People who have lost a left hand above the wrist need a powered hand for everyday work: carrying a bag, holding a bottle, pinching a key, pointing at a keypad. We want a five-fingered myoelectric hand prosthesis in an average adult size. Each finger must move on its own, and the thumb must also swing across the palm. A grip must hold when the power is cut.

The hand mates with an existing arm socket. That has a quick-disconnect for a 35.5 mm cylinder, with an internal race for 2.8 mm balls and a central insert of twelve teeth on a 13.4 mm circle. Its 7 mm four-band plug brings two muscle signals and 7.4 V (6 to 8.4 V) at up to 5 A. The wearer turns the hand at the wrist with the other hand, and it must stay where it is put. It comes off without tools.

For wet or dirty work the wearer pulls on a closed glove; otherwise use is dry. A clinic must be able to change one finger with hand tools. Strength will be assessed to ISO 22523.

We are a small maker of orthopaedic devices. We and our suppliers cast, forge, machine, print, mould, cut sheet, heat-treat, plate and assemble electronics.

| Target | Value |
|---|---|
| Volume | 150 a year |
| Works cost | €4,000 at most |
| Mass | 500 g at most |
| Length, open, with wrist coupling | 200 mm at most |
| Width across the knuckles | 95 mm at most |
| Sustained force at the longest fingertip | 4.5 N |
| Load moved on one fingertip or the thumb | 0.5 kg; little finger 0.3 kg |
| Travel | knuckles 100°, thumb flexion 60°, thumb swing 90° |
| Free closing time at 7.4 V | 1.5 s at most |
| Knock on the tip of any extended digit, up or down | 30 N, no lasting damage |
| Wrist turn by hand | 300° at least |

---

**Where six drives can go**

Pointing, pinching and a fist need four independent fingers, and the thumb needs two motions. That makes six driven axes. One motor with a balancing linkage would be lighter, but it can't point.

I first consider putting the drives in the palm and pulling the fingers with cords. A drive comes out about 56 mm long, and the knuckles lie 62 to 77 mm from the wrist's face. Four drives would leave 6 to 20 mm for the thumb's drive and the electronics, and every finger change would mean restringing. So each finger carries its own drive in a 12 mm tube, and the thumb does too. The sixth drive lies across the palm and swings the thumb. A finger is then a unit with one plug.

Width sets the motor. A 10 mm gearmotor gives carriers 17.4 mm wide at about 22 mm pitch, and 86 mm over the outer screw heads. A 13 mm motor would add 3 mm to each of four fingers, and 98 mm is too wide.

**Torque, and holding it without current**

The outer joint is coupled to the knuckle, and that lengthens the fingertip's lever. In the open middle finger, the tip moves 114 mm along its path per radian at the knuckle. The 4.5 N target therefore asks 0.51 N m, and 0.5 kg asks 0.5 × 9.81 × 0.114 = 0.56 N m.

The motor gives 3.26 mN m per ampere. At 0.5 A, less 0.02 A idling, a 100:1 planetary head at 73% gives 0.114 N m, a fifth of the need. The last stage must turn the drive through a right angle, raise the torque fivefold and not run back. A bevel pair of 6:1 could do the first two, but would need a brake. A single-start worm on an 18-tooth wheel does all three, even at 30% efficiency: 0.114 × 18 × 0.30 = 0.62 N m, and 1.0 N m at 0.8 A for half a second. A 91:1 head would give 0.56 N m, which the 0.5 kg takes up alone, with nothing left for the finger's own weight. Its lead angle is 4.8°. With a friction of 0.09 on 25° flanks the friction angle is 5.7°, so its flanks alone lock it, though by less than a degree.

The wheel is a segment fixed to the carrier, and the worm walks round it with the finger. At a pitch radius of 4.5 mm the rated thrust is 0.62 / 0.0045 = 138 N, too much to lean on a small gearhead. The worm therefore slides on the shaft's flat and pushes against bronze guides in the housing. Worm and wheel are case-hardened 16MnCr5. The wheel is throated, so that a tooth bears along a line.

All six axes share this drive. At 150 hands that makes 900 sets a year, which serves the cost target better than a special thumb drive. The price is a thumb thicker behind its pivot than it need be.

**Closing a finger with one motor**

A finger with a fixed bend is simpler, but it can't both lie open and wrap round a handle. A cord to the outer joint pulls one way only and needs a return spring. I use two flat spring-steel links, one on each side of the tube, from pins above the knuckle axis to pins below the middle axle. This crossed four-bar turns the outer joint from 15° to 126° while the knuckle turns 100°. The links are 1 mm thick, because the fork leaves only 1.4 mm beside the tube.

Carriers, outer segments and housings are machined from 7075 aluminium. Their walls are thin and their bores must line up, and at 600 to 900 a year a casting tool followed by the same machining gains nothing. Knuckle axles are 3.5 mm nominal and middle axles 2.5 mm, in flanged bushes. The tips are moulded silicone, pushed onto a notched tongue.

**What gives when a finger is knocked**

A locked worm passes every blow into its teeth. With 30 N at the very end of the longest finger, the lever at the gear is 127 mm, so the wheel sees 3.8 N m. I estimate that a tooth bears about 5 N m. Each link takes 30 × 40 / (2 × 3.9) = 154 N, and buckles at about 200 N. A slip clutch would drift with wear, and strength has to be shown for ISO 22523, so I prefer a spring whose stress I can work out.

The gear segment is bedded in its carrier with retaining compound. In a knock the film on its two flats alone would see 3800 / (29 × 2.73) = 48 MPa of shear, more than I would ask of it. So a key 2 mm wide stands out from the segment's corner into a slot in the seat. The flats have no room for a keyway, with only 1 mm of steel between them and the bore. The key's middle lies 3.7 mm from the axis, so it bears 3800 / 3.7 = 1030 N. That is 1030 / (1.7 × 3.6) = 168 MPa on the aluminium, and 1030 × 0.9 / (3.8 × 2² / 6) = 366 MPa of bending at the key's root. 7075-T6 yields near 500 MPa and the steel's core near 600 MPa, so both stand that.

Each finger stands on a 2 mm leaf of hard stainless 301, 13.6 mm wide. At the root screws, 106 mm behind the tip, the moment is 3.2 N m. Beside the two 2.7 mm holes 8.2 mm of width remains, so the stress is 3200 / (8.2 × 2² / 6) = 585 MPa. The holes' edges see about 1.7 times that, 1,000 MPa, and full-hard 301 yields at 965 MPa, so the order must name a harder temper. The swing drive rocks in rubber liners instead.

**Palm and skin**

A milled 7075 frame joins the leaves, the swing drive and the wrist. The worst load at the wrist plate is the knock: 30 N at the longest fingertip, 158 mm ahead, is 4.7 N m, more than all five payloads bring together. Two rows of M3 screws 8.5 mm apart take at most 4700 / (2 × 8.5) = 280 N a screw.

The shells are laser-sintered PA12, 1.7 mm thick. Four injection tools at, say, €8,000 each would put over €200 on each of the first year's hands. Sintering needs no tool and allows the undercuts at the seams.

**A wrist that turns, stays and lets go**

The arm socket fixes the cylinder, the balls and the teeth. A friction ring would creep as it wears. Nine sprung balls click over eighteen holes instead, so the hand rests at every 20°. The turn is 330° between stops. Twisting on past a stop screws a hardened lock ring into the ball cage, and its ramp wedges twenty balls into the socket's race. Twisting past the other stop frees them, so no lever is needed. I estimate 1.2 N m for a click and 3.4 N m for the lock; the gap between them keeps ordinary turning from releasing the hand.

The lock must also outlast a knock on the spread thumb, which brings 2.9 N m. With 2.3 mm holes in the lock plate it would give way at 2.2 N m. The holes are therefore 2.6 mm, and the springs 8 mm long when free. At a friction of 0.1 each ball then resists with 2.85 times its spring's 12 N: 9 × 12 × 2.85 × 0.0112 = 3.4 N m.

**Leads and electronics**

One board lies under the back shell. Six motors at 0.8 A draw 4.8 A, and the 3.3 V rail up to 0.25 A more. That can pass the supply's 5 A, so the controller must also cap the motors' sum. There are no encoders: motor current tells contact and end stops, which saves room and cost. Each finger's cable is bonded beside the knuckle and then hangs in a free loop under the shell, so nothing rubs. The thumb has no shell over its pivot, and its cable has to slide in a groove.

**Assembly and service**

The links are pinned while the forks are empty. The finished drive then drops in between them, followed by knuckle axle, sleeve, middle axle and tip. Fingers, thumb and wrist are screwed to the frame, then come the board and the shells. To change a finger, the clinic takes out three shell screws, two foot screws and a plug.

**Check against the brief**

- Mass: not shown. My budget is 410 g, and the steel wheels, leaves and lock ring may bring it near 450 g of the 500 g. The pieces' volumes have to be added up.
- Length: met, about 180 mm of 200 mm. Width: met, 86 mm of 95 mm.
- Fingertip force: 0.62 / 0.114 = 5.4 N on paper, to be tested. The motor is the weak spot. If one this short sustains only 0.9 mN m, the joint gives about 0.35 N m, and both force and payload are missed. A motor 8 mm longer would still keep the hand under 200 mm.
- Payload: not shown for the middle finger, and to be tested at the rated current. On the middle finger the load takes 0.56 N m. The finger's own 38 g, about 30 mm ahead of the knuckle, take another 0.01 N m. That leaves only 0.62 − 0.57 = 0.05 N m, and it rests on the worm's estimated 30%. If that falls short, the longer motor is needed here too. The ring finger needs about 0.54 N m, the thumb swing about 0.4 N m and the little finger less than 0.3 N m. A bag's weight isn't in the brief and has to be asked for.
- Travel: met for the thumb, with metal stops just beyond 60° and 90°. The knuckles' stops lie just beyond 100°, but in a full fist the longest fingertip meets the rubber palm pad at about that angle, so its last degree is to be tested. If it is lost, the pad must be thinner.
- Closing: 100 / 72 = 1.4 s at 7.4 V even without the worm's drag, so it is to be timed. If a free finger draws over 0.17 A it misses 1.5 s, and needs a faster winding. At 6 V it takes about 1.7 s.
- Holding without power: to be tested. The worm's flanks lock by calculation, but with less than a degree to spare, and vibration may make it creep. The thrust face, rubbing 2.1 mm from the axis against the thread's 3 mm, adds atan(0.09 × 2.1 / 3) = 3.6°. If a loaded finger still creeps when shaken, the worm needs a less slippery grease: at a friction of 0.12 the flanks lock by 7.5 − 4.8 = 2.7°. That takes torque which the fingers can't spare, so they need the longer motor as well. Wear of the guides, which carry 24 MPa at rated thrust, is to be tested too.
- Knock: to be tested with the ISO 22523 assessment. Key and links hold by calculation, the teeth by my estimate, and the leaf only in the harder temper. The gear's seat is still the doubt. The blow reaches the key past the bore, where only 2.73 − 1.75 = 1 mm of steel lies behind each flat, and the axle must take the key's side thrust. The stress in that steel has to be worked out, and the knock has to show that key, film and axle hold together. The wrist's balls may also mark their ramp.
- Wrist: turn met, 330°. Holding torque is to be tested. A 30 N knock on the spread thumb, about 98 mm off the wrist's axis, brings 2.9 N m: it clicks the hand round, and at a stop it comes within 0.5 N m of turning the lock. At a friction below 0.07 the lock would give way, so it is to be knocked when freshly greased. So firm a lock makes the hand harder to twist off, and more so as its grease dries: at a friction of 0.15 each ball resists with 4.14 times its spring's force, and the lock takes 9 × 12 × 4.14 × 0.0112 = 5.0 N m. Whether the wearer's other hand still manages it is to be tried, with old grease too. If either trial fails, the lock plate's holes and the springs must be sized anew. The aluminium ball pockets may bed in slightly, so the balls' pressure on pockets and ramp has to be worked out.
- Supply: open until the motors' sum is capped. Coupling: drawn for the 35.5 mm cylinder, 2.8 mm balls, twelve teeth on 13.4 mm and 7 mm plug; the fit in the arm socket is to be tested.
- Dirt and water: the hand has no seals and relies on the glove.
- Finger change: met, with hand tools.
- Volume: met by processes that need few tools. Cost: not costed, so the €4,000 stays open until quotes are in. The shared drive, sintered shells and absent encoders serve it.

No wearer should get a hand before the gear's key and the lock have stood the knock, the shaken grip has held and the middle finger has lifted its 0.5 kg.

The model that follows doesn't have the longer motor. If the tests call for it, the housings, links, sleeves and thumb have to be laid out anew around it, and the torque worked out again for the longer fingertip lever.

design.py (build123d, millimetres) builds the pieces and their assembly, and ends with product, the parts list, where each made piece names the folder of its shop programs. Its other words: bodies: what moves as one, the first standing still; joins: how the copies of a body hold; joints: a tree, each at 0 in the pose drawn; stops: copies that meet at the end of a range; loops: pins that close a linkage; couples: gears, screws, belts and cables; followers: pushed along until they touch; springs: their two ends; cables: drawn only; order: each copy with the way it comes from, and how far; show: about six seconds of the product at work; stands: false if it is held, hung or bolted down; mounted: what a wall, door or bench holds; part_of: the larger machine; yearly: how many are made in a year; spec: the ratings, loads, sizes and flows of such a product; drives: what moves each axis; tools: tool points with their payload; tolerances: datums, sizes and fits that matter, by piece. Part 1 of 3:

FILE: design.py
"""Left five-fingered hand prosthesis: a worm drive in each digit and one that swings the thumb."""
import math
from bisect import bisect
from functools import cache
from itertools import accumulate

from build123d import *


# Hand frame: origin on the wrist axis at the shell's rear face, fingers toward -y, back of the hand up.
# Drive frame: origin on the knuckle axis (y), x along the housing, z toward the worm.
WRIST_HEIGHT = 23

# Fits: the clearance or interference on the diameter, taken on the shaft
RUN, PRESS, FIRM_PRESS, LEAD_IN = 0.03, 0.03, 0.08, 0.3
AXLE_RUN = 0.05  # on the hinge axles: their nickel and the closing of the pressed bushes take up to half of it
PRINT_GAP = 0.25  # on each side of a sintered face
PITCHES = {1.6: 0.35, 2: 0.4, 2.5: 0.45, 3: 0.5}
CLEAR_M2, CLEAR_M3, SINK_M2, SINK_M3 = 2.2, 3.2, 4.5, 6.7
MINI_D, MINI_CLEAR, MINI_HEAD_D = 1.6, 1.7, 2.4  # miniature countersunk screws, JCIS 10-70

# Worm stage, 18:1, lead angle 4.8 degrees so that it locks by itself. The wheel is throated and bears along lines across its face
MODULE, TEETH, PRESSURE_ANGLE, BACKLASH = 0.5, 18, 25, 0.04
WORM_D, WORM_LENGTH, JOURNAL_D, JOURNAL_LENGTH = 7, 6, 3.5, 2.3
GEAR_D, GEAR_WIDTH, GEAR_FLAT, GAP_FLOOR = 10.3, 3.8, 2.75, 0.42
KEY_WIDTH, KEY_END, KEY_PLAY = 2, 4.6, 0.05  # the key on the gear's corner: its end from the axis, and the compound's room on each face
GEAR_BED, SEAT_TOLERANCE, FLAT_TOLERANCE = 0.02, 0.025, 0.01  # the film between flat and seat, and how each is held from the axle's bore
GROUND_FLAT = GEAR_FLAT - GEAR_BED
CENTRES = 7.5
LEAD = math.pi * MODULE
HELIX = math.degrees(math.atan(MODULE / (WORM_D - 2 * MODULE)))
GEAR_PITCH_R, WORM_PITCH_R = MODULE * TEETH / 2, WORM_D / 2 - MODULE
THROAT_R, GAP_FLOOR_R, FLANK_DEPTH = WORM_PITCH_R - MODULE, WORM_PITCH_R + 1.2 * MODULE, 0.8 * MODULE
WORM_ROOT_D = WORM_D - 4.5 * MODULE
GROOVE_ROOT = LEAD / 2 - 2.5 * MODULE * math.tan(math.radians(PRESSURE_ANGLE))
WORM_BORE_PLAY, WORM_BACK_BORE, WORM_KEYED = 0.1, 2.3, 6

# Gearmotor: 10 mm coreless motor on a planetary head. Its 4.5 V winding runs on the pack's 7.4 V, a second at a time
MOTOR_D, HEAD_LENGTH, MOTOR_LENGTH, NOSE_D, NOSE_LENGTH = 10, 13.4, 17, 5.5, 1.9
SHAFT_D, SHAFT_FLAT, SHAFT_LENGTH, SHAFT_INSIDE, PLANET_CARRIER = 2, 0.7, 8, 4, (7, 1.2)
TAG_Y, TAG_LENGTH, TAG_DROP = 0.45, 1.2, 2
VOLTS, MOTOR_VOLTS, MOTOR_OHMS, MOTOR_RPM, HEAD_RATIO, HEAD_EFFICIENCY = 7.4, 4.5, 3.4, 13000, 100, 0.73
WORM_EFFICIENCY = 0.3  # greased flanks, thrust face and journals at a friction of 0.09
IDLE_AMPS, RATED_AMPS, PEAK_AMPS = 0.02, 0.5, 0.8  # the controller allows the last for half a second

# Drive housing
TUBE_D, HOUSING_REAR, HOUSING_FRONT, REAR_ROUND = 12, -7.5, 49, 1.5
CHAMBER_D, WEB_REAR, WEB_FRONT, WEB_BORE, BORE_STEP_D, BORE_STEP = 7.2, 5.5, 7.5, 5.6, 9.8, 0.8
PLUG_D, FINE_PITCH, PLUG_THREAD, PLUG_SEAT, PLUG_SLOT, PLUG_SLOT_DEPTH, GUIDE_NOSE_D = 8.5, 0.5, 2.4, 3.2, 1, 0.7, 6
WORM_FLOAT, GUIDE_TAKE_UP = 0.03, 0.2  # the worm's end float as the rear guide sets it, and how much further that can screw in
LUG_R, SLOT_WIDTH, SLOT_LENGTH, SLOT_TOP, SLOT_R = 3.5, 4, 11.4, 5.3, 1.1
GREASE_X, GREASE_D, GREASE_LENGTH = -3.4, 1.6, 2
OUTLET_X, OUTLET_LENGTH, OUTLET_WIDTH, OUTLET_TOP, OUTLET_SLIT = 37.8, 4.4, 2.6, 3.5, 1.7  # way out for the motor leads
CABLE_D, CABLE_AT, CABLE_GROOVE = 1.2, (5.35, 3.6), (9, 1.25)  # y and z of the motor cable beside the lug; length and width of its groove
LID_PLUG, LID_HEAD, LID_ROUND = 8, 3.4, 3.4

# Hinges
AXLE_D, AXLE_HEAD_D, AXLE_HEAD, AXLE_TAP, AXLE_SCREW_HEAD = 3.5, 5, 0.5, 5, 0.8
BUSH_D, BUSH_LENGTH, BUSH_FLANGE_D, BUSH_FLANGE = 4.5, 3.8, 5.6, 1.35
FORK_GAP, CARRIER_WIDTH, LUG_ROOM, LUG_ROOM_R, FORK_R = 14.8, 17.4, 4.1, 1.3, 2.1
SEAT_WIDTH, SEAT_REAR, SEAT_BOTTOM, SEAT_NOSE_R = 3.6, -4.5, -5, 1.5  # the gear's seat is a rib inside the housing's slot
# Front edges of the forks' floors: the housing meets them just past 100 degrees in a finger, and past 90 in the thumb
FINGER_STOP, THUMB_STOP = 0.1, 1.2
MIDDLE = (44, 6.5)
MIDDLE_D, MIDDLE_HEAD_D, MIDDLE_TAP, MIDDLE_LEAD_IN = 2.5, 3.6, 3.6, 0.15
MIDDLE_BUSH_D, MIDDLE_BUSH_LENGTH, MIDDLE_FLANGE_D = 3.5, 2.5, 4.3
PIN_D, PIN_HEAD_D, PIN_HEAD, PIN_LENGTH, PIN_SCREW = 3.2, 4, 0.25, 1.3, 2.5
SPIGOT_D, SPIGOT_LENGTH, SPIGOT_PRESS, SPIGOT_LEAD_IN = 2.5, 1.1, 0.02, 0.1

# Crossed four-bar: the middle joint turns from 15 degrees to 126 while the knuckle turns 100.
WIRE_ON_CARRIER, WIRE_ON_SEGMENT, STRAIGHT_BEND = (5, 4), (5.3, -2.8), 15
WIRE_THICK = 1
WIRE_DEPTH, WIRE_BOW, EYE_D, EYE_BLEND = 2.4, 0.8, 5, 2  # the wire is flat and stands on edge
WIRE_Y = (FORK_GAP - PIN_LENGTH + PIN_HEAD) / 2

# Finger carrier
FOOT, FOOT_REAR, FOOT_FRONT, FOOT_REAR_WIDTH, SHOULDER, PIN_LOBE_R = 7, -11, -3.3, 13.6, 1.4, 2.2
TOE, TOE_STEP = (1.5, -5.6, 2), 0.6  # the step squares the carrier on its leaf
FOOT_SCREW, FOOT_SCREW_D, FOOT_SCREW_CLEAR, FOOT_SCREW_LENGTH = (-7.3, 4), 2.5, 2.7, 6

# Sleeve
SLEEVE_REAR, SLEEVE_FRONT, SLEEVE_CHIN = 8.5, 36.5, 32.5
SLEEVE_WIDTH, SLEEVE_TOP, SLEEVE_WAIST, SLEEVE_BOTTOM, SLEEVE_CORNER, SLEEVE_BORE = 16.6, 14.4, 8, -0.4, 2.2, 11.7
WIRE_WAY_Y, WIRE_WAY_Z, SLEEVE_LEAD_WAY = (5.9, 7.5), (0.9, 7.4), (2.4, 0.6)
CABLE_WAY_R, CABLE_CROSSING, SHEATH_END = 7.25, 19, 31  # behind the crossing the cable winds from under the tube to its flank
LIP_WIDTH, LIP_BOTTOM, LIP_END, LIP_DRAFT = 3.6, 0, 40.6, 3  # covers the leads and their outlet

# Outer segment and fingertips, from the middle axle
SEGMENT_WIDTH, ARM_R, ARM_LOBE_R, CROTCH, CROTCH_R, TIP_START = 17.2, 2.6, 2.2, 9.1, 2.1, 13.5
BRIDGE_TOP, BRIDGE_BOTTOM, BRIDGE_WIDTH, BRIDGE_ROUND, TAPER_START = 5.4, -3.6, 15.2, 4, 8
BRIDGE_FACET = [(8.4, 3.4), (11, BRIDGE_TOP)]
LIP_ROOM = (11.6, -0.3, 4.4, 1.1)  # end, roof, width and corner; beside it the bridge meets the tube at 130 degrees
CORE_WIDTH, CORE_TOP, CORE_BOTTOM, CORE_NOTCH, CORE_NOTCH_DEPTH = 7, 2, -1.4, (15, 18), 0.8
CORE_END, TIP_SQUEEZE, CUSHION_STEP, CUSHION_END = {"long": 28, "short": 21}, 0.1, 0.4, 4.5
TIP_END = {"index": 35.5, "middle": 41.5, "ring": 38, "little": 28}
TIP_BASE, TIP_NOSE, TIP_DOME = (7.9, -4.2, 5.8), (6.5, -3.8, 5.2), 6.5  # half width, underside, top
NAIL_LENGTH, NAIL_WIDTH, NAIL_R, NAIL_HEIGHT, NAIL_SLOPE = 13, 11.6, 3, 4.1, 9

# Fingers: knuckle x, y, z and fan angle
KNUCKLES = {"index": (-29, -71, -2.5, -8.5), "middle": (-7.5, -77, -2.5, -3.5), "ring": (15, -74, -2.5, 2.5), "little": (37, -62, -4.5, 7.5)}
KNUCKLE_POSE, KNUCKLE_RANGE = 5, 100

SWING_AXIS, SWING_POSE, SWING_RANGE = (-19.5, -19, -7), 8, 90
THUMB_PIVOT, THUMB_LEAN, THUMB_POSE, THUMB_RANGE = (-28, -2.8), 12, 51.5, (30, 90)
THUMB_NOSE_R, THUMB_WIDTH, THUMB_REAR, THUMB_WALL_TOP, THUMB_EDGE_R = 7.4, 18.4, -7.5, 4, 1  # the wall's top stops the thumb when open
LOWER_CHEEK, LOWER_CHEEK_STEP = 4.8, -2.5  # on the palm side the carrier is slimmer toward the fingers
THUMB_SCREW, THUMB_LEAD_Z, LEAD_WAY, LEAD_SLIT = (4.4, 0.3), -5.7, 2.2, 1.4
WASHER_D, WASHER_THICK, WASHER_KEY = 7, 0.5, (3.4, 2.2, 155)  # the key's distance, width and direction
PLATFORM_REAR, PLATFORM_FOOT, PLATFORM_TOE, PLATFORM_CHEEK_R = -9, 6.5, (1.5, -4.5, 2), 4.5
POST_WIDTH, POST_HEIGHT, POST_ROOT, POST_TAP = 7.4, 12.4, -8, 5.3
DOWEL_D, DOWEL_LENGTH, DOWEL_HOLE = 2, 5, 3.2
# Base cover: width and height at the palm, half way and at the carrier, and how full each section is
BASE_COVER, BASE_FACET = [(24, 17, 2.6), (18, 17.6, 3.6), (14.8, 18.4, 6)], (5, 1.5)  # the facets' width at the palm and at the carrier
# Thumb cover: x, half width, inner side, outer side
THUMB_ROWS = [(-3, 7.2, -3.6, 14.3), (9, 7.4, -3.2, 14.3), (19, 7.5, -1.8, 14.4), (27, 7.9, -1.4, 15.6), (34, 7.8, -1.5, 15.3), (42, 7.7, -2.2, 14.8),
              (49, 7.3, -1, 14.6), (53.5, 6.4, 1.2, 14.4), (57.5, 5, 4.2, 14.2), (59.8, 3.6, 6.8, 14), (60.8, 2.3, 8.6, 13.2)]
THUMB_NAIL = (53, 13.7)  # where the flat begins, and its height
THUMB_CLEAR_R, THUMB_CHIN = 7.9, 8.6
THUMB_CABLE_MOUTH = -2.2  # the way flares, so that the cable leaves the cover in a wide bend
THUMB_CORE_D, THUMB_CORE_END, THUMB_NECK, THUMB_NECK_DEPTH = 7, 55, (49.5, 50.7), 0.6

# Swing drive's mount
BRACKET_X, BRACKET_THICK, BRACKET_R, BRACKET_SCREW, BRACKET_TAP, BRACKET_DRILL = (15.5, MIDDLE[0]), 7, 9, 7, 5.6, 6.3
LINER_D, LINER_WALL, LINER_SQUEEZE = 15.5, 2.1, 0.4

# Adaptors: a spring leaf under each finger. From the knuckle, its root lies between ROOT; the outer roots slant inward
LEAF_THICK, LEAF_HALF, ROOT, ROOT_GAP, ADAPTOR_NOTCH = 2, 6.8, (-19, -25), 0.1, -53.4
ROOT_SHIFT = {"index": 1, "middle": 0, "ring": 0, "little": -2.5}

# Palm frame
FRAME_BOTTOM, WEB_TOP, RIB_TOP, BAR_TOP, FRAME_TOP = -14.5, -11.5, -7.5, -4.5, 0.5
BEAM_X, BEAM_Y, BEAM_NOTCH = (-15, 15), (-9.8, -3), (12, -3)
FRAME_EDGE_LEFT = [(-28, -46, 1), (-28, -35.5, 3), (-9, -35.5, 4), (-9, BEAM_Y[0], 2.1), (BEAM_X[0], BEAM_Y[0], 1), (BEAM_X[0], BEAM_Y[1], 1)]
FRAME_EDGE_RIGHT = [(16.5, -3, 2), (28.5, -10, 4), (29.5, -25, 10), (36, -32.5, 4), (36, -36.5, 1)]
BAR_REAR, BAR_MIDDLE = [(37.5, -33, 2), (13.5, -34.5, 1), (13.5, -42.5, 2.2), (-30.6, -42.5, 2)], -46
FRAME_RIBS, RIB_WIDTH, POST_D = [(4, -7.5, 4, -43), (15, -9.8, 15, -43)], 3, 5.6
BOARD_POSTS = [(15, -9.8), (-15, -38.8), (22, -37.5)]
SHELL_POSTS = [(-23.6, -42), (31, -34), (4, -57)]
VIBRATOR_AT, VIBRATOR_D, VIBRATOR_THICK = (-3.5, -33.5), 8, 3

# Wrist, along y. Cage, balls and lock plate mate with the race and the toothed insert of the arm socket's quick-disconnect.
PLATE_D, PLATE_Y, PLATE_BORE, PLATE_TAP = 36, (-3, 1), 12, 4.8
PLATE_SCREWS, PLATE_DOWELS = [(-7, -11.3), (7, -11.3), (-11.5, -2.8), (11.5, -2.8)], [(-5.5, -5.8), (5.5, -5.8)]
DOWEL_SLOT = 2.3  # length of the second dowel's slot, along the line between the two
COLLAR_D, COLLAR_Y, COLLAR_GROOVE, RIM_STEP = 39, (0.3, 7.3), (5.3, 0.8, 0.4), (18.2, 6.5)
COLLAR_SCREW_R, COLLAR_SCREW_ANGLES, COLLAR_SCREW_SEAT, COLLAR_SCREW_BORE = 12.5, (30, 150, 270), 3.3, 6
SPINDLE_D, SPINDLE_SHOULDER, SPINDLE_END, NUT_THREAD, NUT_PITCH, SPINDLE_RELIEF = 15, 10.5, 14.8, 13, 0.75, (11.9, 1.2)
NUT_D, NUT_SLOT, NUT_SLOT_DEPTH = 17.8, 2, 1.2
RING_D, RING_Y = 36, (7.5, 11.5)
RING_FLOAT = 0.15  # between the ground faces of ratchet ring and lock ring; the detent springs hold the ring's web on the nut
RING_WEB, RING_BORE, RING_END, RAMP = SPINDLE_SHOULDER, 18.2, 17.7, (16.5, 15.5, 1)  # the ramp's outer radius, inner radius and rise
# Off the arm the lock screws home on the cage's face, with the balls 0.63 proud. On the arm they meet the race some 60 degrees sooner,
# which leaves 0.18 to take up. At the other stop they lie 0.25 under the cage
LOCK_THREAD, LOCK_PITCH, LOCK_THREAD_START, RING_THREAD_END, LOCK_TURN = 28, 1, 14.4, 14, (-280, 0)
STOP_R, STOP_D, STOP_LENGTH, STOP_HOLE, STOP_GROOVE, STOP_DEPTH, WRIST_RANGE = 15, 3, 6, 4.4, 3.2, 1.8, 165
CAGE_D, CAGE_Y, CAGE_ROUND, BALLS, BALL_D, BALL_Y, WINDOW_D = 35.5, (RING_Y[1], 18.8), 0.5, 20, 2.8, 13, 3
BALL_R = RAMP[0] + RING_Y[1] - BALL_Y + BALL_D / math.sqrt(2)
BALL_TRAVEL = (16.2, 16.95)
# Nine springs in the lock ring press a ball forward into the ratchet ring, and one rearward into the lock plate. All run in grease
DETENTS, DETENT_R, DETENT_BALL_D, DETENT_BORE, LIGHTENING_D = 9, 11.2, 3, 3.1, 2.5
SPRING_D, SPRING_WIRE, SPRING_COILS, SPRING_FREE = 2.9, 0.5, 6.5, 8  # wire EN 10270-1 DH
RATCHET_D, RATCHET_THICK, RATCHET_HOLES, RATCHET_HOLE_D, LASER_GAP = 33, 0.8, 18, 1.7, 0.2
LOCK_PLATE_D, LOCK_PLATE_THICK, LOCK_HOLES, LOCK_HOLE_D, LOCK_LUG_R, LOCK_LUG_WIDTH, LOCK_LUG_LENGTH = 34, 1, 18, 2.6, (7.9, 8.9), 4, 2.8
LOCK_PIN_ANGLE, LOCK_PIN_Y, LOCK_PIN_R, LOCK_PIN_LENGTH = 45, 16.1, 7.2, 6
LOCK_SCREW_R, LOCK_SCREW, LOCK_TAP, LOCK_SETTINGS, INSERT_BORE, INSERT_TEETH, INSERT_TOOTH_D = 15.45, 3, 2.55, 12, 13.4, 12, 1.8
COAX_D, COAX_BORE, COAX_FLANGE_D, COAX_FLANGE, COAX_END, COAX_TAG = 10, 7, 14, 1.5, 16.5, 1.2

# Skin: y, left, right, underside, top, and how full the section is at upper left, upper right and below
SKIN_ROWS = [(0, -22.5, 22.5, -21, 21, 2.1, 2.1, 2.1), (-2, -26, 26, -22, 21.8, 2.3, 2.1, 2.4), (-5, -28.4, 31.5, -22.8, 22.2, 2.5, 2.1, 2.7),
             (-8.5, -29.6, 35.2, -23.2, 22.5, 2.6, 2, 3), (-20, -31.8, 39, -22.5, 23, 2.7, 2.2, 3.6), (-33, -33.5, 42.1, -19, 22.6, 2.7, 2.3, 5),
             (-43, -34.5, 43.8, -17.1, 21.4, 2.8, 2.3, 9), (-53, -35.4, 45.6, -17.1, 19.8, 3.2, 2.3, 12), (-63, -37, 47.4, -17.1, 18, 4, 2.5, 12),
             (-72, -38.8, 48.4, -17.1, 16.2, 4.6, 2.8, 12), (-78, -39.5, 48.8, -17.1, 14.4, 4.6, 2.8, 12)]
PARTING, WALL, SEAM_STEP, GLUE_GAP, BROW_BOTTOM, BROW_ROUND = -3, 1.7, 0.4, 0.06, 3, 2.4
# Valleys between the knuckles: x and y where each begins, and where it is deepest
VALLEYS, VALLEY_DEPTH, VALLEY_WIDTH = [(-11, -38, -18.5, -72), (0, -36, 3.5, -73), (14, -32, 26, -65)], 3, 5
SEAM_LEFT = [(-23.5, 2), (-24.2, -11), (-24.4, -22.5), (-25.2, -31.5), (-27, -40.5), (-31, -49.5), (-33.2, -55)]
SHELL_FRONT = [(-33, -60), (-30.5, -65), (-25, -69), (-18.5, -72.5), (-12, -73.4), (-4, -73.4), (3.6, -73.4), (11.5, -71), (20, -68.5), (26.5, -65.8),
               (33, -61.6), (38.5, -55.4), (41.3, -49)]
SEAM_RIGHT = [(41.6, -44), (39.4, -38), (34.3, -27.5), (29.3, -18), (24, -8), (22.3, 2)]
# A land inside each seam ends the shell's wall square, and carries the side cover's glue: its width, and y and z along its underside
LAND_WIDTH = 1.2
LAND_EDGE = {"left": [(-1, -4), (-4, -4), (-5, 7.5), (-8, 10.8), (-15, 12.8), (-25, 13.9), (-35, 13.4), (-44, 11.2), (-50.5, 7.7), (-56, 4)],
             "right": [(-1, -4), (-3.6, -4), (-4.6, 6), (-6.5, 12), (-10, 13.6), (-19, 12.4), (-29, 9.7), (-38, 5), (-42.5, 2), (-46, 2)]}
SIDE_COVER_END, KNUCKLE_ROOM_R, KNUCKLE_ROOM_HALF = {"left": -58, "right": -50}, 15.6, 6.5
# Webs between the knuckles: where their noses lie; then a nose's half width, the radius of its flanks, and its underside, nose and top
WEB_NOSES, WEB_NOSE, WEB_FLANK_R, WEB_HEIGHTS, WEB_ROOT = [(-18.8, -75.8), (4, -76.4), (25.6, -70.6)], 1, 4, (4, 5.3, 11), 8
VENT_AT, VENT_D = (0, -5.4), 1
THUMB_WINDOW, THUMB_WINDOW_R = (-32, -6), 9.4
SHELL_POST_D, INSERT_D, INSERT_LENGTH, SHELL_SCREW_SEAT, COVER_BOSS_D = 6, 3, 4, -16.2, 7.5
COVER_NOTCH, HEAD_ROOM_D, HEAD_ROOM = -7.5, 4, 1.8
PALM_PAD, PALM_PAD_SEAT, PALM_PAD_THICK = (5, -53, 46, 20, 6), -16.3, 1.5

# Control board
STANDOFF, STANDOFF_AF, STANDOFF_STUD, BOARD_THICK = 10, 3.5, 3.5, 1
BOARD_EDGE = [(-19, -49, 2), (25.5, -49, 2), (25.5, -27, 4), (19, -17, 4), (18.3, -6.6, 2), (11, -6.6, 2), (11, -11, 1), (-19, -11, 4)]
# Motor sockets: x, y and the way their mouths face, in degrees from -y
SOCKETS = {"index": (-14.5, -45.7, 0), "middle": (-6.5, -45.7, 0), "ring": (13, -45.7, 0), "little": (20.5, -45.7, 0),
           "thumb": (-15.7, -31, -90), "swing": (22.2, -30.5, 90)}
VIBRATOR_SOCKET, WRIST_SOCKET = (0, -46.8, 0), (1.2, -15.8, 180)
SOCKET_SIZE, PLUG_SIZE, PLUG_OUT = (4, 4.2, 2.9), (3, 5, 1.9), 2  # JST SH, two poles
VIBRATOR_SOCKET_SIZE, VIBRATOR_PLUG_SIZE = (3.8, 2.6, 1.75), (2, 3.5, 1.1)  # JST SUR, two poles at 0.8: it doesn't mate with the motors' series
WRIST_SOCKET_SIZE, WRIST_PLUG_SIZE = (12, 7.6, 2), (9.4, 6.5, 1.4)  # Molex Pico-Lock 2.0, four poles
LEAD_D, VIBRATOR_LEAD_D, WRIST_LEAD_D, LEAD_BEND = 0.45, 0.4, 1.1, 2.5
# Each finger's cable: the lug that it is bonded to, and two places and headings of its slack loop under the back shell
CABLE_LOOPS = {"index": (1, ((-14.3, -61.3, 0.5), (1, 0.1, 0.3)), ((-9.4, -59.3, 9.6), (-0.4, 0.5, 0.8))),
               "middle": (-1, ((-3.7, -64, 0.8), (0.9, 0.2, 0.4)), ((-0.6, -60.4, 11.4), (-0.5, 0.6, 0.6))),
               "ring": (1, ((12, -62.3, 0.5), (-0.9, 0.1, 0.3)), ((8, -60.3, 10.3), (0.4, 0.5, 0.7))),
               "little": (-1, ((23.5, -53.8, -0.2), (-0.9, -0.2, 0.3)), ((18.2, -56.7, 7.2), (0.1, 0, 1)))}
WRIST_SLEEVE = (PLATE_BORE, 11.2, PLATE_Y[1] - PLATE_Y[0])  # outside, bore and length; the plug passes it


# ---------------------------------------------------------------- sketch and loft helpers

LOW, HIGH = (Align.CENTER, Align.CENTER, Align.MIN), (Align.CENTER, Align.CENTER, Align.MAX)


def polar(r, degrees):
    return r * math.cos(math.radians(degrees)), r * math.sin(math.radians(degrees))


def rounded(corners):
    """A face inside corners (x, y) or (x, y, radius)."""
    points, runs = [Vector(c[0], c[1]) for c in corners], []
    for k, (corner, p) in enumerate(zip(corners, points)):
        r = corner[2] if len(corner) > 2 else 0
        a, b = (points[k - 1] - p).normalized(), (points[(k + 1) % len(points)] - p).normalized()
        half = math.acos(max(-1, min(1, a.dot(b)))) / 2
        runs.append([p + a * (r / math.tan(half)), p + (a + b).normalized() * (r / math.sin(half) - r), p + b * (r / math.tan(half))] if r else [p])
    return closed(runs)


def belt(circles):
    """The face inside a belt laid anticlockwise round circles (x, y, radius)."""
    normals = []
    for a, b in zip(circles, circles[1:] + circles[:1]):
        normals.append(math.degrees(math.atan2(b[1] - a[1], b[0] - a[0]) - math.acos((a[2] - b[2]) / math.dist(a[:2], b[:2]))))
    runs = []
    for k, (x, y, r) in enumerate(circles):
        sweep = (normals[k] - normals[k - 1]) % 360
        runs.append([Vector(x, y) + Vector(*polar(r, normals[k - 1] + sweep * f)) for f in ((0, 0.5, 1) if r else (0,))])
    return closed(runs)


def closed(runs):
    edges = []
    for run, following in zip(runs, runs[1:] + runs[:1]):
        if len(run) == 3:
            edges.append(Edge.make_three_point_arc(*run))
        if (run[-1] - following[0]).length > 1e-6:
            edges.append(Edge.make_line(run[-1], following[0]))
    face = Face(Wire(edges))
    return face if face.normal_at().Z > 0 else -face


def turned(profile, axis=Axis.Z, mode=Mode.ADD):
    """Revolves a half section of corners (r, along) or (r, along, radius) about the axis."""
    plane = Plane(axis.position, x_dir=(across := Plane(axis.position, z_dir=axis.direction).x_dir), z_dir=across.cross(axis.direction))
    with BuildSketch(mode=Mode.PRIVATE) as section:
        add(rounded(profile))
    return revolve(plane * section.sketch, axis, mode=mode)


def bore(at, way, d, depth, mouth=0.0, point=False):
    """Cuts a hole from a point on the surface; mouth is the diameter of its 90 degree lead-in."""
    lead_in = [(mouth / 2, 0), (d / 2, (mouth - d) / 2)] if mouth else [(d / 2, 0)]
    cone = d / 2 / math.tan(math.radians(59)) if point else 0
    turned([(0, 0), *lead_in, (d / 2, depth), (0, depth + cone)], Axis(at, way), Mode.SUBTRACT)


def prism(face, plane, start, end, mode=Mode.ADD):
    """Extrudes a face, laid on the plane, between two heights above it."""
    return extrude(plane.offset(start) * face, amount=end - start, dir=plane.z_dir, mode=mode)


def oblong(x0, x1, y0, y1, r=0):
    return rounded([(x0, y0, r), (x1, y0, r), (x1, y1, r), (x0, y1, r)])


def disc(x, y, d):
    return Face(Wire.make_circle(d / 2, Plane((x, y, 0))))


def evenly(rows, count):
    """Rows at even steps, on curves that pass through the given ones and never overshoot them."""
    steps = [math.hypot(b[0] - a[0], max(abs(v - u) for u, v in zip(a[1:5], b[1:5]))) for a, b in zip(rows, rows[1:])]
    rates = [[(v - u) / h for u, v in zip(a, b)] for a, b, h in zip(rows, rows[1:], steps)]
    slopes = [rates[0], *([2 * p * q / (p + q) if p * q > 0 else 0 for p, q in zip(a, b)] for a, b in zip(rates, rates[1:])), rates[-1]]
    out = []
    for i in range(count):
        s, k = i * sum(steps) / (count - 1), 0
        while k < len(steps) - 1 and s > steps[k]:
            s, k = s - steps[k], k + 1
        t, h = s / steps[k], steps[k]
        out.append([(1 + 2 * t) * (1 - t) ** 2 * a + t * (1 - t) ** 2 * h * p + t * t * (3 - 2 * t) * b + t * t * (t - 1) * h * q
                    for a, b, p, q in zip(rows[k], rows[k + 1], slopes[k], slopes[k + 1])])
    return out


def oval(u0, u1, v0, v1, mid, fullness, count):
    """Points at even steps round a superellipse, from its bottom; fullness: upper left, upper right, below."""
    fine = []
    for k in range(721):
        c, s = polar(1, k / 2 - 90)
        n = fullness[2] if s < 0 else fullness[c > 0]
        r = (abs(c) ** n + abs(s) ** n) ** (-1 / n)
        fine.append(Vector((u0 + u1) / 2 + (u1 - u0) / 2 * r * c, mid + (v1 - mid if s > 0 else mid - v0) * r * s))
    run = [0, *accumulate((b - a).length for a, b in zip(fine, fine[1:]))]
    spots = [(bisect(run, s := run[-1] * k / count) - 1, s) for k in range(count)]
    return [tuple(fine[i] + (fine[i + 1] - fine[i]) * ((s - run[i]) / (run[i + 1] - run[i])))[:2] for i, s in spots]


def ring(points):
    return Wire([Edge.make_spline([Vector(p) for p in points], periodic=True, parameters=list(range(len(points) + 1)))])


def digit_body(rows, fullness, count):
    """A smooth solid along x through rows (x, half width, bottom, top)."""
    return Solid.make_loft([ring([(x, y, z) for y, z in oval(-half, half, z0, z1, (z0 + z1) / 2, [fullness] * 3, 24)])
                            for x, half, z0, z1 in evenly(rows, count)])


SIDE = Plane.XZ  # sketches of x and z; heights above it run toward -y
TUBE_AXIS = Axis((0, 0, CENTRES), (1, 0, 0))


def cross_bore(x, z, d, half, lead_in=LEAD_IN):
    """A hole along y through a width of twice half, with a lead-in at both mouths."""
    r = d / 2
    turned([(0, -half), (r + lead_in, -half), (r, lead_in - half), (r, half - lead_in), (r + lead_in, half), (0, half)], Axis((x, 0, z), (0, 1, 0)),
           Mode.SUBTRACT)


# ---------------------------------------------------------------- the drive that all six axes share

PLUG_CORE = PLUG_D - FINE_PITCH


@cache
def make_drive_housing():
    r = TUBE_D / 2
    with BuildPart() as housing:
        turned([(0, HOUSING_REAR), (r, HOUSING_REAR, REAR_ROUND), (r, HOUSING_FRONT), (0, HOUSING_FRONT)], TUBE_AXIS)
        prism(rounded([(-LUG_R, CENTRES), (-LUG_R, -LUG_R, LUG_R), (LUG_R, -LUG_R, LUG_R), (LUG_R, CENTRES)]), SIDE, -r, r)
        # The rear guide's thread and its run-out, the worm chamber, the web, and the 10 H7 motor seat
        turned([(0, HOUSING_REAR), (PLUG_D / 2, HOUSING_REAR), (PLUG_D / 2, HOUSING_REAR + PLUG_THREAD), (PLUG_CORE / 2, HOUSING_REAR + PLUG_THREAD),
                (PLUG_CORE / 2, HOUSING_REAR + PLUG_SEAT), (CHAMBER_D / 2, HOUSING_REAR + PLUG_SEAT),
                (CHAMBER_D / 2, WEB_REAR), (WEB_BORE / 2, WEB_REAR), (WEB_BORE / 2, WEB_FRONT), (BORE_STEP_D / 2, WEB_FRONT),
                (BORE_STEP_D / 2, WEB_FRONT + BORE_STEP),
                (MOTOR_D / 2, WEB_FRONT + BORE_STEP), (MOTOR_D / 2, HOUSING_FRONT - LEAD_IN), (MOTOR_D / 2 + LEAD_IN, HOUSING_FRONT),
                (0, HOUSING_FRONT)], TUBE_AXIS, Mode.SUBTRACT)
        prism(oblong(-SLOT_LENGTH / 2, SLOT_LENGTH / 2, -SLOT_WIDTH / 2, SLOT_WIDTH / 2, SLOT_R), Plane.XY, -LUG_R, SLOT_TOP, Mode.SUBTRACT)
        prism(oblong(OUTLET_X - OUTLET_LENGTH / 2, OUTLET_X + OUTLET_LENGTH / 2, -OUTLET_WIDTH / 2, OUTLET_WIDTH / 2, SLOT_R), Plane.XY, 0,
              OUTLET_TOP, Mode.SUBTRACT)
        # The motor goes in with cable and plug on: the leads slide down this slit, and so turn its tags to the outlet
        prism(oblong(OUTLET_X, HOUSING_FRONT + 1, -OUTLET_SLIT / 2, OUTLET_SLIT / 2), Plane.XY, 0, OUTLET_TOP, Mode.SUBTRACT)
        # The motor cable is bonded into a groove across one lug or the other, close above the knuckle's axis
        with BuildSketch(SIDE.offset(r), SIDE.offset(CABLE_GROOVE[1] - r)):
            with Locations((0, CABLE_AT[1])):
                SlotOverall(*CABLE_GROOVE)
        extrude(amount=-CABLE_GROOVE[1], mode=Mode.SUBTRACT)
        cross_bore(0, 0, BUSH_D, r)
        bore((MIDDLE[0], -r, MIDDLE[1]), (0, 1, 0), MIDDLE_BUSH_D, TUBE_D)
        bore((GREASE_X, 0, CENTRES + r), (0, 0, -1), GREASE_D, r)
    return housing.part


def keyed_section(d, flat):
    half = math.sqrt(d * d / 4 - flat * flat)
    return Face(Wire([Edge.make_three_point_arc((flat, half), (-d / 2, 0), (flat, -half)), Edge.make_line((flat, -half), (flat, half))]))


WORM_END = WORM_LENGTH / 2 + JOURNAL_LENGTH
WORM_BEVEL = (WORM_D - WORM_ROOT_D) / 2 + 0.05
WORM_BORE, WORM_FLAT = SHAFT_D + WORM_BORE_PLAY, SHAFT_FLAT + WORM_BORE_PLAY / 2


@cache
def make_worm():
    """Right-handed, one start, ground on journals and thrust faces. It slides on the gearhead's flat, so its thrust goes into the guides."""
    half, r, journal, flank = WORM_LENGTH / 2, WORM_D / 2, (JOURNAL_D - RUN) / 2, math.tan(math.radians(PRESSURE_ANGLE))
    side = [(journal - 0.2, WORM_END), (journal, WORM_END - 0.2), (journal, half), (r - WORM_BEVEL, half), (r, half - WORM_BEVEL / 2)]
    root, out = WORM_ROOT_D / 2, r + 0.2
    wide = GROOVE_ROOT / 2 + (out - root) * flank
    with BuildPart(mode=Mode.PRIVATE) as turn:
        with BuildSketch(Plane.XZ) as groove:
            Polygon((root, -GROOVE_ROOT / 2), (out, -wide), (out, wide), (root, GROOVE_ROOT / 2), align=None)
        sweep(groove.sketch, Edge.make_helix(LEAD, LEAD, r), is_frenet=True)
    with BuildPart() as worm:
        turned([(0, WORM_END), *side, *[(a, -z) for a, z in side[::-1]], (0, -WORM_END)], Axis((0, 0, 0), (0, 0, 1)).located(Rot(0, 0, 45)))
        for k in range(-3, 3):
            add(Pos(0, 0, k * LEAD) * turn.part, mode=Mode.SUBTRACT)
        prism(keyed_section(WORM_BORE, WORM_FLAT), Plane.XY, -WORM_END, WORM_END, Mode.SUBTRACT)
        bore((0, 0, WORM_END), (0, 0, -1), 2 * WORM_FLAT, 1, WORM_BORE + 2 * LEAD_IN)
        bore((0, 0, -WORM_END), (0, 0, 1), WORM_BACK_BORE, 2 * WORM_END - WORM_KEYED, point=True)
    return worm.part


GUIDE_FACE = (WORM_LENGTH + WORM_FLOAT) / 2
FRONT_GUIDE, REAR_GUIDE = WEB_REAR - GUIDE_FACE, -HOUSING_REAR - GUIDE_FACE
GUIDE_SHOULDER = REAR_GUIDE - PLUG_SEAT + GUIDE_TAKE_UP
GUIDE_THREAD, GUIDE_COLLAR_R = REAR_GUIDE - PLUG_THREAD + FINE_PITCH, PLUG_CORE / 2 - 0.05
GUIDE_R, GUIDE_BEVEL = (CHAMBER_D - RUN) / 2, (CHAMBER_D - RUN - GUIDE_NOSE_D) / 2
REAR_GUIDE_SIDE = [(GUIDE_NOSE_D / 2, 0), (GUIDE_R, GUIDE_BEVEL), (GUIDE_R, GUIDE_SHOULDER), (GUIDE_COLLAR_R, GUIDE_SHOULDER),
                   (GUIDE_COLLAR_R, GUIDE_THREAD - LEAD_IN), (PLUG_D / 2, GUIDE_THREAD)]


@cache
def make_front_guide():
    """Takes the grip's thrust into the housing's web."""
    with BuildPart() as guide:
        turned([(0, 0), (GUIDE_NOSE_D / 2, 0), (GUIDE_R, GUIDE_BEVEL), (GUIDE_R, FRONT_GUIDE - LEAD_IN), (GUIDE_R - LEAD_IN, FRONT_GUIDE),
                (0, FRONT_GUIDE)])
        bore((0, 0, 0), (0, 0, 1), JOURNAL_D, FRONT_GUIDE, JOURNAL_D + 0.3)
    return guide.part


@cache
def make_rear_guide():
    """Sets the worm's end float: it is screwed in until it nips the worm, backed off a sixteenth of a turn,
    and held there by thread locker. Its shoulder stays clear of the housing's."""
    with BuildPart() as guide:
        turned([(0, 0), *REAR_GUIDE_SIDE, (PLUG_D / 2, REAR_GUIDE - LEAD_IN), (PLUG_D / 2 - LEAD_IN, REAR_GUIDE), (0, REAR_GUIDE)])
        bore((0, 0, 0), (0, 0, 1), JOURNAL_D, REAR_GUIDE, JOURNAL_D + 0.3)
        with Locations((0, 0, REAR_GUIDE)):
            Box(PLUG_D + 1, PLUG_SLOT, PLUG_SLOT_DEPTH, align=HIGH, mode=Mode.SUBTRACT)
    return guide.part


def wheel_flank(z, height, side):
    """Where the worm touches the wheel at z across the face and that height over the pitch line, with the wheel turned back to a gap on +y."""
    below, rise, flank = WORM_PITCH_R - height, LEAD / math.tau, math.tan(math.radians(PRESSURE_ANGLE))
    r = math.hypot(z, below)
    on_worm = side * (LEAD / 4 + BACKLASH / 2 + (WORM_PITCH_R - r) * flank) - rise * math.atan2(z, below)
    touch = -height / (side * flank * below / r - rise * z / r ** 2)
    return Vector(touch, GEAR_PITCH_R + height, z).rotate(Axis.Z, math.degrees((touch - on_worm) / GEAR_PITCH_R))


def tooth_gap():
    """What the worm's thread sweeps out of the wheel as the two roll together, with clearance at its floor."""
    sections = []
    for z in (k * (GEAR_WIDTH + 0.2) / 8 for k in range(-4, 5)):
        low, high = WORM_PITCH_R - math.sqrt((WORM_PITCH_R + FLANK_DEPTH) ** 2 - z ** 2), 1.2 * MODULE
        left, right = ([wheel_flank(z, low + (high - low) * k / 5, side) for k in range(6)] for side in (-1, 1))
        floor = [Vector(side * GAP_FLOOR / 2 - z * math.tan(math.radians(HELIX)), CENTRES - math.sqrt(GAP_FLOOR_R ** 2 - z ** 2), z) for side in (-1, 1)]
        sections.append(Wire([Edge.make_line(*floor), Edge.make_line(floor[1], right[0]), Edge.make_spline(right, parameters=list(range(6))),
                              Edge.make_three_point_arc(right[-1], (0, GEAR_D / 2 + MODULE, z), left[-1]),
                              Edge.make_spline(left[::-1], parameters=list(range(6))), Edge.make_line(left[0], floor[0])]))
    return Solid.make_loft(sections)


GAP_ANGLES = [(k + 0.5) * 360 / TEETH for k in range(-7, 2)]  # from +y; the rest of the rim falls to the flats


def key_end(play=0.0):
    """The outer corners of the gear's key, which points into the corner of its seat."""
    far, near = ((KEY_END + play + s * (KEY_WIDTH / 2 + play)) / math.sqrt(2) for s in (1, -1))
    return [(-far, -near), (-near, -far)]


def gear_flats(reach=6):
    root = KEY_WIDTH / math.sqrt(2) - GROUND_FLAT
    return rounded([(-GROUND_FLAT, reach), (-GROUND_FLAT, root), *key_end(), (root, -GROUND_FLAT), (reach, -GROUND_FLAT), (reach, reach)])


@cache
def make_gear_segment():
    """A throated worm wheel with two ground flats. Bedded in the carrier's seat with retaining compound, they take the torque without play.
    The key between them takes the knocks.

    The axle centres it while the compound cures. The flanks see 0.9 GPa at the rated torque and 1.2 GPa in the firmest grip."""
    # The gaps are milled one by one in place of hobbing, and their floors are as wide as the saw
    # After hardening it is lapped in with its worm
    gap = tooth_gap()
    with BuildPart() as gear:
        Cylinder(GEAR_D / 2, GEAR_WIDTH, rotation=(0, 0, 180))
        Torus(CENTRES, THROAT_R, rotation=(0, 0, 180), mode=Mode.SUBTRACT)
        for a in GAP_ANGLES:
            add(Rot(0, 0, a) * gap, mode=Mode.SUBTRACT)
        prism(gear_flats(), Plane.XY, -GEAR_WIDTH, GEAR_WIDTH, Mode.INTERSECT)
        bore((0, 0, GEAR_WIDTH / 2), (0, 0, -1), AXLE_D, GEAR_WIDTH, AXLE_D + 2 * LEAD_IN)
    return gear.part


MOTOR_END = HEAD_LENGTH + MOTOR_LENGTH


@cache
def make_gearmotor():
    r = (MOTOR_D - RUN) / 2
    with BuildPart() as case:
        turned([(0, NOSE_LENGTH), (NOSE_D / 2, NOSE_LENGTH), (NOSE_D / 2, 0), (r - 0.3, 0), (r - 0.3, -1), (r, -1.3), (r, 0.3 - HEAD_LENGTH),
                (r - 0.3, -HEAD_LENGTH),
                (r - 0.05, -0.3 - HEAD_LENGTH), (r - 0.05, 1.5 - MOTOR_END), (r - 0.4, 1.5 - MOTOR_END), (r - 0.4, -MOTOR_END, 0.5), (0, -MOTOR_END)])
        bore((0, 0, NOSE_LENGTH), (0, 0, -1), SHAFT_D, NOSE_LENGTH + SHAFT_INSIDE)
        bore((0, 0, -SHAFT_INSIDE - RUN), (0, 0, 1), PLANET_CARRIER[0] + 0.4, PLANET_CARRIER[1] + 2 * RUN)
        with Locations((TAG_DROP - 0.6, TAG_Y, -MOTOR_END), (TAG_DROP - 0.6, -TAG_Y, -MOTOR_END)):
            Box(1.2, 0.3, TAG_LENGTH, align=HIGH)
    return case.part


@cache
def make_gearmotor_shaft():
    r, (d, thick) = (SHAFT_D - RUN) / 2, PLANET_CARRIER
    with BuildPart() as shaft:
        turned([(0, -SHAFT_INSIDE), (d / 2, -SHAFT_INSIDE), (d / 2, thick - SHAFT_INSIDE), (r, thick - SHAFT_INSIDE), (r, SHAFT_LENGTH - 0.2),
                (r - 0.2, SHAFT_LENGTH), (0, SHAFT_LENGTH)])
        prism(oblong(SHAFT_FLAT - RUN / 2, SHAFT_D, -SHAFT_D, SHAFT_D), Plane.XY, NOSE_LENGTH + 0.1, SHAFT_LENGTH, Mode.SUBTRACT)
    return shaft.part


def flanged_bush(bore_d, d, length, flange_d):
    """The flange stands on z = 0 and spaces the fork from the housing, so the bush can't work out."""
    r = (d + PRESS) / 2
    with BuildPart() as bush:
        turned([(0, -length), (r - 0.2, -length), (r, LEAD_IN - length), (r, 0), (flange_d / 2, 0), (flange_d / 2, BUSH_FLANGE - LEAD_IN),
                (flange_d / 2 - LEAD_IN, BUSH_FLANGE), (0, BUSH_FLANGE)])
        bore((0, 0, BUSH_FLANGE), (0, 0, -1), bore_d, length + BUSH_FLANGE, bore_d + 0.4)
    return bush.part


@cache
def make_knuckle_bush():
    return flanged_bush(AXLE_D, BUSH_D, BUSH_LENGTH, BUSH_FLANGE_D)


@cache
def make_middle_bush():
    return flanged_bush(MIDDLE_D, MIDDLE_BUSH_D, MIDDLE_BUSH_LENGTH, MIDDLE_FLANGE_D)


AXLE_LENGTH, MIDDLE_AXLE_LENGTH = CARRIER_WIDTH + RUN, SEGMENT_WIDTH + RUN


def headed_axle(d, head_d, length, screw_d, tap):
    """Slides through fork and bushes; a screw in its end keeps it there."""
    r = (d - AXLE_RUN) / 2
    with BuildPart() as axle:
        turned([(0, -AXLE_HEAD), (head_d / 2 - 0.2, -AXLE_HEAD), (head_d / 2, 0.2 - AXLE_HEAD), (head_d / 2, 0), (r, 0), (r, length - LEAD_IN),
                (r - 0.15, length), (0, length)])
        bore((0, 0, length), (0, 0, -1), screw_d, tap)
        bore((0, 0, length), (0, 0, -1), screw_d - PITCHES[screw_d], tap + 1.2, point=True)
    return axle.part


@cache
def make_knuckle_axle():
    return headed_axle(AXLE_D, AXLE_HEAD_D, AXLE_LENGTH, 2, AXLE_TAP)


@cache
def make_middle_axle():
    return headed_axle(MIDDLE_D, MIDDLE_HEAD_D, MIDDLE_AXLE_LENGTH, MINI_D, MIDDLE_TAP)


SPIGOT_R, PIN_R = (SPIGOT_D + SPIGOT_PRESS) / 2, (PIN_D - RUN) / 2
PIN_SIDE = [(SPIGOT_R - SPIGOT_LEAD_IN, -SPIGOT_LENGTH), (SPIGOT_R, 2 * SPIGOT_LEAD_IN - SPIGOT_LENGTH), (SPIGOT_R, 0), (PIN_R, 0),
            (PIN_R, PIN_LENGTH - PIN_HEAD), (PIN_HEAD_D / 2, PIN_LENGTH - PIN_HEAD), (PIN_HEAD_D / 2, PIN_LENGTH)]


@cache
def make_wire_pin():
    """Pressed through the wire's eye into the cheek while the fork is still empty. The spigot takes the wire's force and can't spin;
    a screw from outside draws the shoulder tight."""
    with BuildPart() as pin:
        turned([(0, -SPIGOT_LENGTH), *PIN_SIDE, (0, PIN_LENGTH)])
        bore((0, 0, PIN_LENGTH), (0, 0, -1), MINI_D, PIN_LENGTH + SPIGOT_LENGTH)
    return pin.part


def spigot_holes(x, z, half):
    bore((x, -half, z), (0, 1, 0), SPIGOT_D, 2 * half)


# ---------------------------------------------------------------- fingers

def flexed(point, degrees):
    """A point (x, z) turned toward the palm."""
    c, s = polar(1, degrees)
    return point[0] * c + point[1] * s, point[1] * c - point[0] * s


WIRE_SPAN = math.dist(WIRE_ON_CARRIER, [m + c for m, c in zip(MIDDLE, flexed(WIRE_ON_SEGMENT, STRAIGHT_BEND))])
EYES = [(0, 0), (WIRE_SPAN, 0)]


def middle_bend(knuckle):
    """The middle joint's angle that the wires give at a knuckle angle."""
    x, z = (b - m for b, m in zip(flexed(WIRE_ON_CARRIER, -knuckle), MIDDLE))
    far, r = math.hypot(x, z), math.hypot(*WIRE_ON_SEGMENT)
    pin = math.atan2(z, x) % math.tau + math.acos((far ** 2 + r ** 2 - WIRE_SPAN ** 2) / (2 * far * r)) - math.tau
    return math.degrees(math.atan2(*WIRE_ON_SEGMENT[::-1]) - pin)


@cache
def make_coupling_wire():
    """A bowed flat spring with a closed, reamed eye at each end. It springs back from a pull of 850 N, which is 130 N on a bent fingertip;
    the pair bears over 45 N on the nail before it bows aside."""
    with BuildPart() as wire:
        with BuildSketch() as outline:
            SlotArc(Edge.make_three_point_arc((0, 0), (WIRE_SPAN / 2, WIRE_BOW), (WIRE_SPAN, 0)), WIRE_DEPTH)
            with Locations(EYES):
                Circle(EYE_D / 2)
            fillet([v for v in outline.vertices() if 0 < v.X < WIRE_SPAN], EYE_BLEND)
        extrude(amount=WIRE_THICK)
        with Locations(EYES):
            Hole(PIN_D / 2)
    return wire.part

def gear_seat(wall_top, front, rear=-20):
    """Cuts the fork, whose wall and floor stop the housing, and leaves the L-shaped rib that seats the gear segment."""
    for x, z, r in ((front, -20, FORK_R), (-LUG_ROOM, -LUG_ROOM, LUG_ROOM_R), (rear, wall_top, FORK_R)):
        prism(oblong(x, 20, -FORK_GAP / 2, FORK_GAP / 2, r), Plane.XY, z, 20, Mode.SUBTRACT)
    prism(rounded([(SEAT_REAR, SEAT_BOTTOM), (GEAR_FLAT, SEAT_BOTTOM, SEAT_NOSE_R), (GEAR_FLAT, -GEAR_FLAT), (-GEAR_FLAT, -GEAR_FLAT),
                   (-GEAR_FLAT, GEAR_FLAT), (SEAT_REAR, GEAR_FLAT)]), SIDE, -SEAT_WIDTH / 2, SEAT_WIDTH / 2)
    # A slot across the rib's corner takes the gear's key
    slot = key_end(KEY_PLAY)
    prism(rounded([*slot, *((x + 2, z + 2) for x, z in slot[::-1])]), SIDE, -GEAR_WIDTH / 2, GEAR_WIDTH / 2, Mode.SUBTRACT)


@cache
def make_finger_carrier():
    half, sole = CARRIER_WIDTH / 2, -FOOT - TOE_STEP
    with BuildPart() as carrier:
        prism(belt([(FOOT_REAR, sole, 0), TOE, (*WIRE_ON_CARRIER, PIN_LOBE_R), (FOOT_REAR, SHOULDER, 0)]), SIDE, -half, half)
        prism(rounded([(FOOT_REAR, -FOOT_REAR_WIDTH / 2, 2), (-LUG_ROOM - 1.5, -half), (20, -half), (20, half), (-LUG_ROOM - 1.5, half),
                       (FOOT_REAR, FOOT_REAR_WIDTH / 2, 2)]), Plane.XY, -10, 10, Mode.INTERSECT)
        prism(oblong(-20, FOOT_FRONT, sole - 1, -FOOT), SIDE, -half, half, Mode.SUBTRACT)
        gear_seat(SHOULDER, FINGER_STOP)
        cross_bore(0, 0, AXLE_D, half)
        spigot_holes(*WIRE_ON_CARRIER, half)
        for side in (-1, 1):
            bore((FOOT_SCREW[0], side * FOOT_SCREW[1], -FOOT), (0, 0, 1), FOOT_SCREW_D, FOOT + SHOULDER)
    return carrier.part


@cache
def make_slide_lid():
    """Closes the motor seat; the outer segment's bridge sweeps round its dome."""
    r = (MOTOR_D - RUN) / 2
    with BuildPart() as lid:
        turned([(0, -LID_PLUG), (r - 0.5, -LID_PLUG), (r, 0.5 - LID_PLUG), (r, 0), (TUBE_D / 2, 0), (TUBE_D / 2, LID_HEAD, LID_ROUND), (0, LID_HEAD)])
        bore((CENTRES - MIDDLE[1], -TUBE_D / 2, MIDDLE[0] - HOUSING_FRONT), (0, 1, 0), MIDDLE_BUSH_D, TUBE_D)
    return lid.part


@cache
def sleeve_body():
    half = SLEEVE_WIDTH / 2
    with BuildPart() as body:
        with BuildSketch(Plane.YZ.offset(SLEEVE_REAR)):
            with Locations((0, SLEEVE_WAIST)):
                Ellipse(half, SLEEVE_TOP - SLEEVE_WAIST)
            add(rounded([(-half, SLEEVE_WAIST), (-half, SLEEVE_BOTTOM, SLEEVE_CORNER), (half, SLEEVE_BOTTOM, SLEEVE_CORNER), (half, SLEEVE_WAIST)]))
        extrude(amount=SLEEVE_FRONT - SLEEVE_REAR)
        # The chin is cut back for the folded fingertip
        prism(rounded([(SLEEVE_CHIN, SLEEVE_BOTTOM), (SLEEVE_FRONT, SLEEVE_BOTTOM), (SLEEVE_FRONT, CENTRES - 1)]), SIDE, -half, half, Mode.SUBTRACT)
    return body.part


def lead_way(start, end):
    """Adds the way under the tube: deep for the cable, then shallow for its stripped cores."""
    half = SLEEVE_LEAD_WAY[0] / 2
    for floor, to in ((CENTRES - CABLE_WAY_R, SHEATH_END + 1), (SLEEVE_LEAD_WAY[1], end)):
        prism(oblong(-half, half, floor, CENTRES, 0.4), Plane.YZ, start, to)


@cache
def lip_channel():
    """The leads' way along the lip. Its sides and roof lean in toward the end, so that the mould shuts there with draft."""
    (width, floor), lean = SLEEVE_LEAD_WAY, (LIP_END - SLEEVE_CHIN) * math.tan(math.radians(LIP_DRAFT))
    with BuildPart() as channel:
        for x, less in ((SLEEVE_CHIN, 0), (LIP_END, lean)):
            with BuildSketch(Plane.YZ.offset(x)):
                add(oblong(less - width / 2, width / 2 - less, floor, OUTLET_TOP - less, 0.4))
        loft(ruled=True)
    return channel.part


@cache
def sleeve_inside(past=1):
    with BuildPart() as room:
        with BuildSketch(Plane.YZ.offset(SLEEVE_REAR - past)):
            with Locations((0, CENTRES)):
                Circle(SLEEVE_BORE / 2)
            for side in (-1, 1):
                add(oblong(*sorted(side * y for y in WIRE_WAY_Y), *WIRE_WAY_Z, 0.3))
                add(oblong(*sorted((0, side * (WIRE_WAY_Y[0] + 0.5))), CENTRES - 2.5, CENTRES + 0.3))
        extrude(amount=LIP_END - SLEEVE_REAR + 2 * past)
        lead_way(CABLE_CROSSING, SLEEVE_CHIN)
        prism(disc(0, CENTRES, 2 * CABLE_WAY_R) & oblong(-10, 10, 0, CENTRES - 1), Plane.YZ, SLEEVE_REAR - past, CABLE_CROSSING)
    return room.part


@cache
def make_finger_sleeve():
    """Grips the tube, and covers both wires and the motor cable."""
    with BuildPart() as sleeve:
        add(sleeve_body())
        prism(oblong(-LIP_WIDTH / 2, LIP_WIDTH / 2, LIP_BOTTOM, OUTLET_TOP, 0.8), Plane.YZ, SLEEVE_CHIN, LIP_END)
        add(sleeve_inside(), mode=Mode.SUBTRACT)
        add(lip_channel(), mode=Mode.SUBTRACT)
    return sleeve.part


@cache
def tip_core(size, less=0.0):
    """The tongue that a fingertip is pushed onto; a square notch above and below holds the tip's barbs."""
    half, bottom, top, start, end = CORE_WIDTH / 2 - less, CORE_BOTTOM + less, CORE_TOP - less, TIP_START - 1, CORE_END[size]
    with BuildPart() as core:
        prism(rounded([(start, bottom), (end, bottom, 1.5), (end, top, 1.5), (start, top)]), SIDE, -half, half)
        for z0, z1 in ((CORE_TOP - CORE_NOTCH_DEPTH, CORE_TOP), (CORE_BOTTOM, CORE_BOTTOM + CORE_NOTCH_DEPTH)):
            prism(oblong(*CORE_NOTCH, z0, z1), SIDE, -CORE_WIDTH, CORE_WIDTH, Mode.SUBTRACT)
    return core.part


def bridge_edge(side):
    """Where the segment's side begins to taper, and the way that it runs to the tip."""
    start = Vector(TAPER_START, side * SEGMENT_WIDTH / 2)
    return start, (Vector(TIP_START, side * BRIDGE_WIDTH / 2) - start).normalized()


def outer_segment(size):
    half, r, (room_end, room_roof, room_width, room_r) = SEGMENT_WIDTH / 2, BRIDGE_ROUND, LIP_ROOM
    with BuildPart() as segment:
        prism(belt([(0, 0, ARM_R), (*WIRE_ON_SEGMENT, ARM_LOBE_R), (CROTCH, BRIDGE_BOTTOM, 0), (*BRIDGE_FACET[0], 0)]), SIDE, -half, half)
        prism(rounded([(BRIDGE_FACET[0][0], BRIDGE_BOTTOM), (TIP_START, BRIDGE_BOTTOM), (TIP_START, BRIDGE_TOP), *BRIDGE_FACET[::-1]]), SIDE, -half,
              half)
        # The sides taper to the fingertip, and their upper edges are rounded like its back
        for side in (-1, 1):
            start, along = bridge_edge(side)
            cut = rounded([(0, -10), (side * 5, -10), (side * 5, 10), (-side * 5, 10), (-side * 5, BRIDGE_TOP), (0, BRIDGE_TOP, r)])
            prism(cut, Plane(start, x_dir=along.rotate(Axis.Z, 90), z_dir=along), -10, 10, Mode.SUBTRACT)
        prism(oblong(-10, CROTCH, -FORK_GAP / 2, FORK_GAP / 2, CROTCH_R), Plane.XY, -10, 10, Mode.SUBTRACT)
        # Room on the palm side for the sleeve's lip, and in the fork's corners for the wires' eyes
        for end, width in ((room_end, room_width), (CROTCH, FORK_GAP)):
            prism(oblong(0, end, -width / 2, width / 2, room_r), Plane.XY, -10, room_roof, Mode.SUBTRACT)
        add(tip_core(size))
        cross_bore(0, 0, MIDDLE_D, half, MIDDLE_LEAD_IN)
        spigot_holes(*WIRE_ON_SEGMENT, half)
    return segment.part


@cache
def make_outer_segment():
    return outer_segment("long")


@cache
def make_little_outer_segment():
    return outer_segment("short")


def core_size(finger):
    return "short" if finger == "little" else "long"
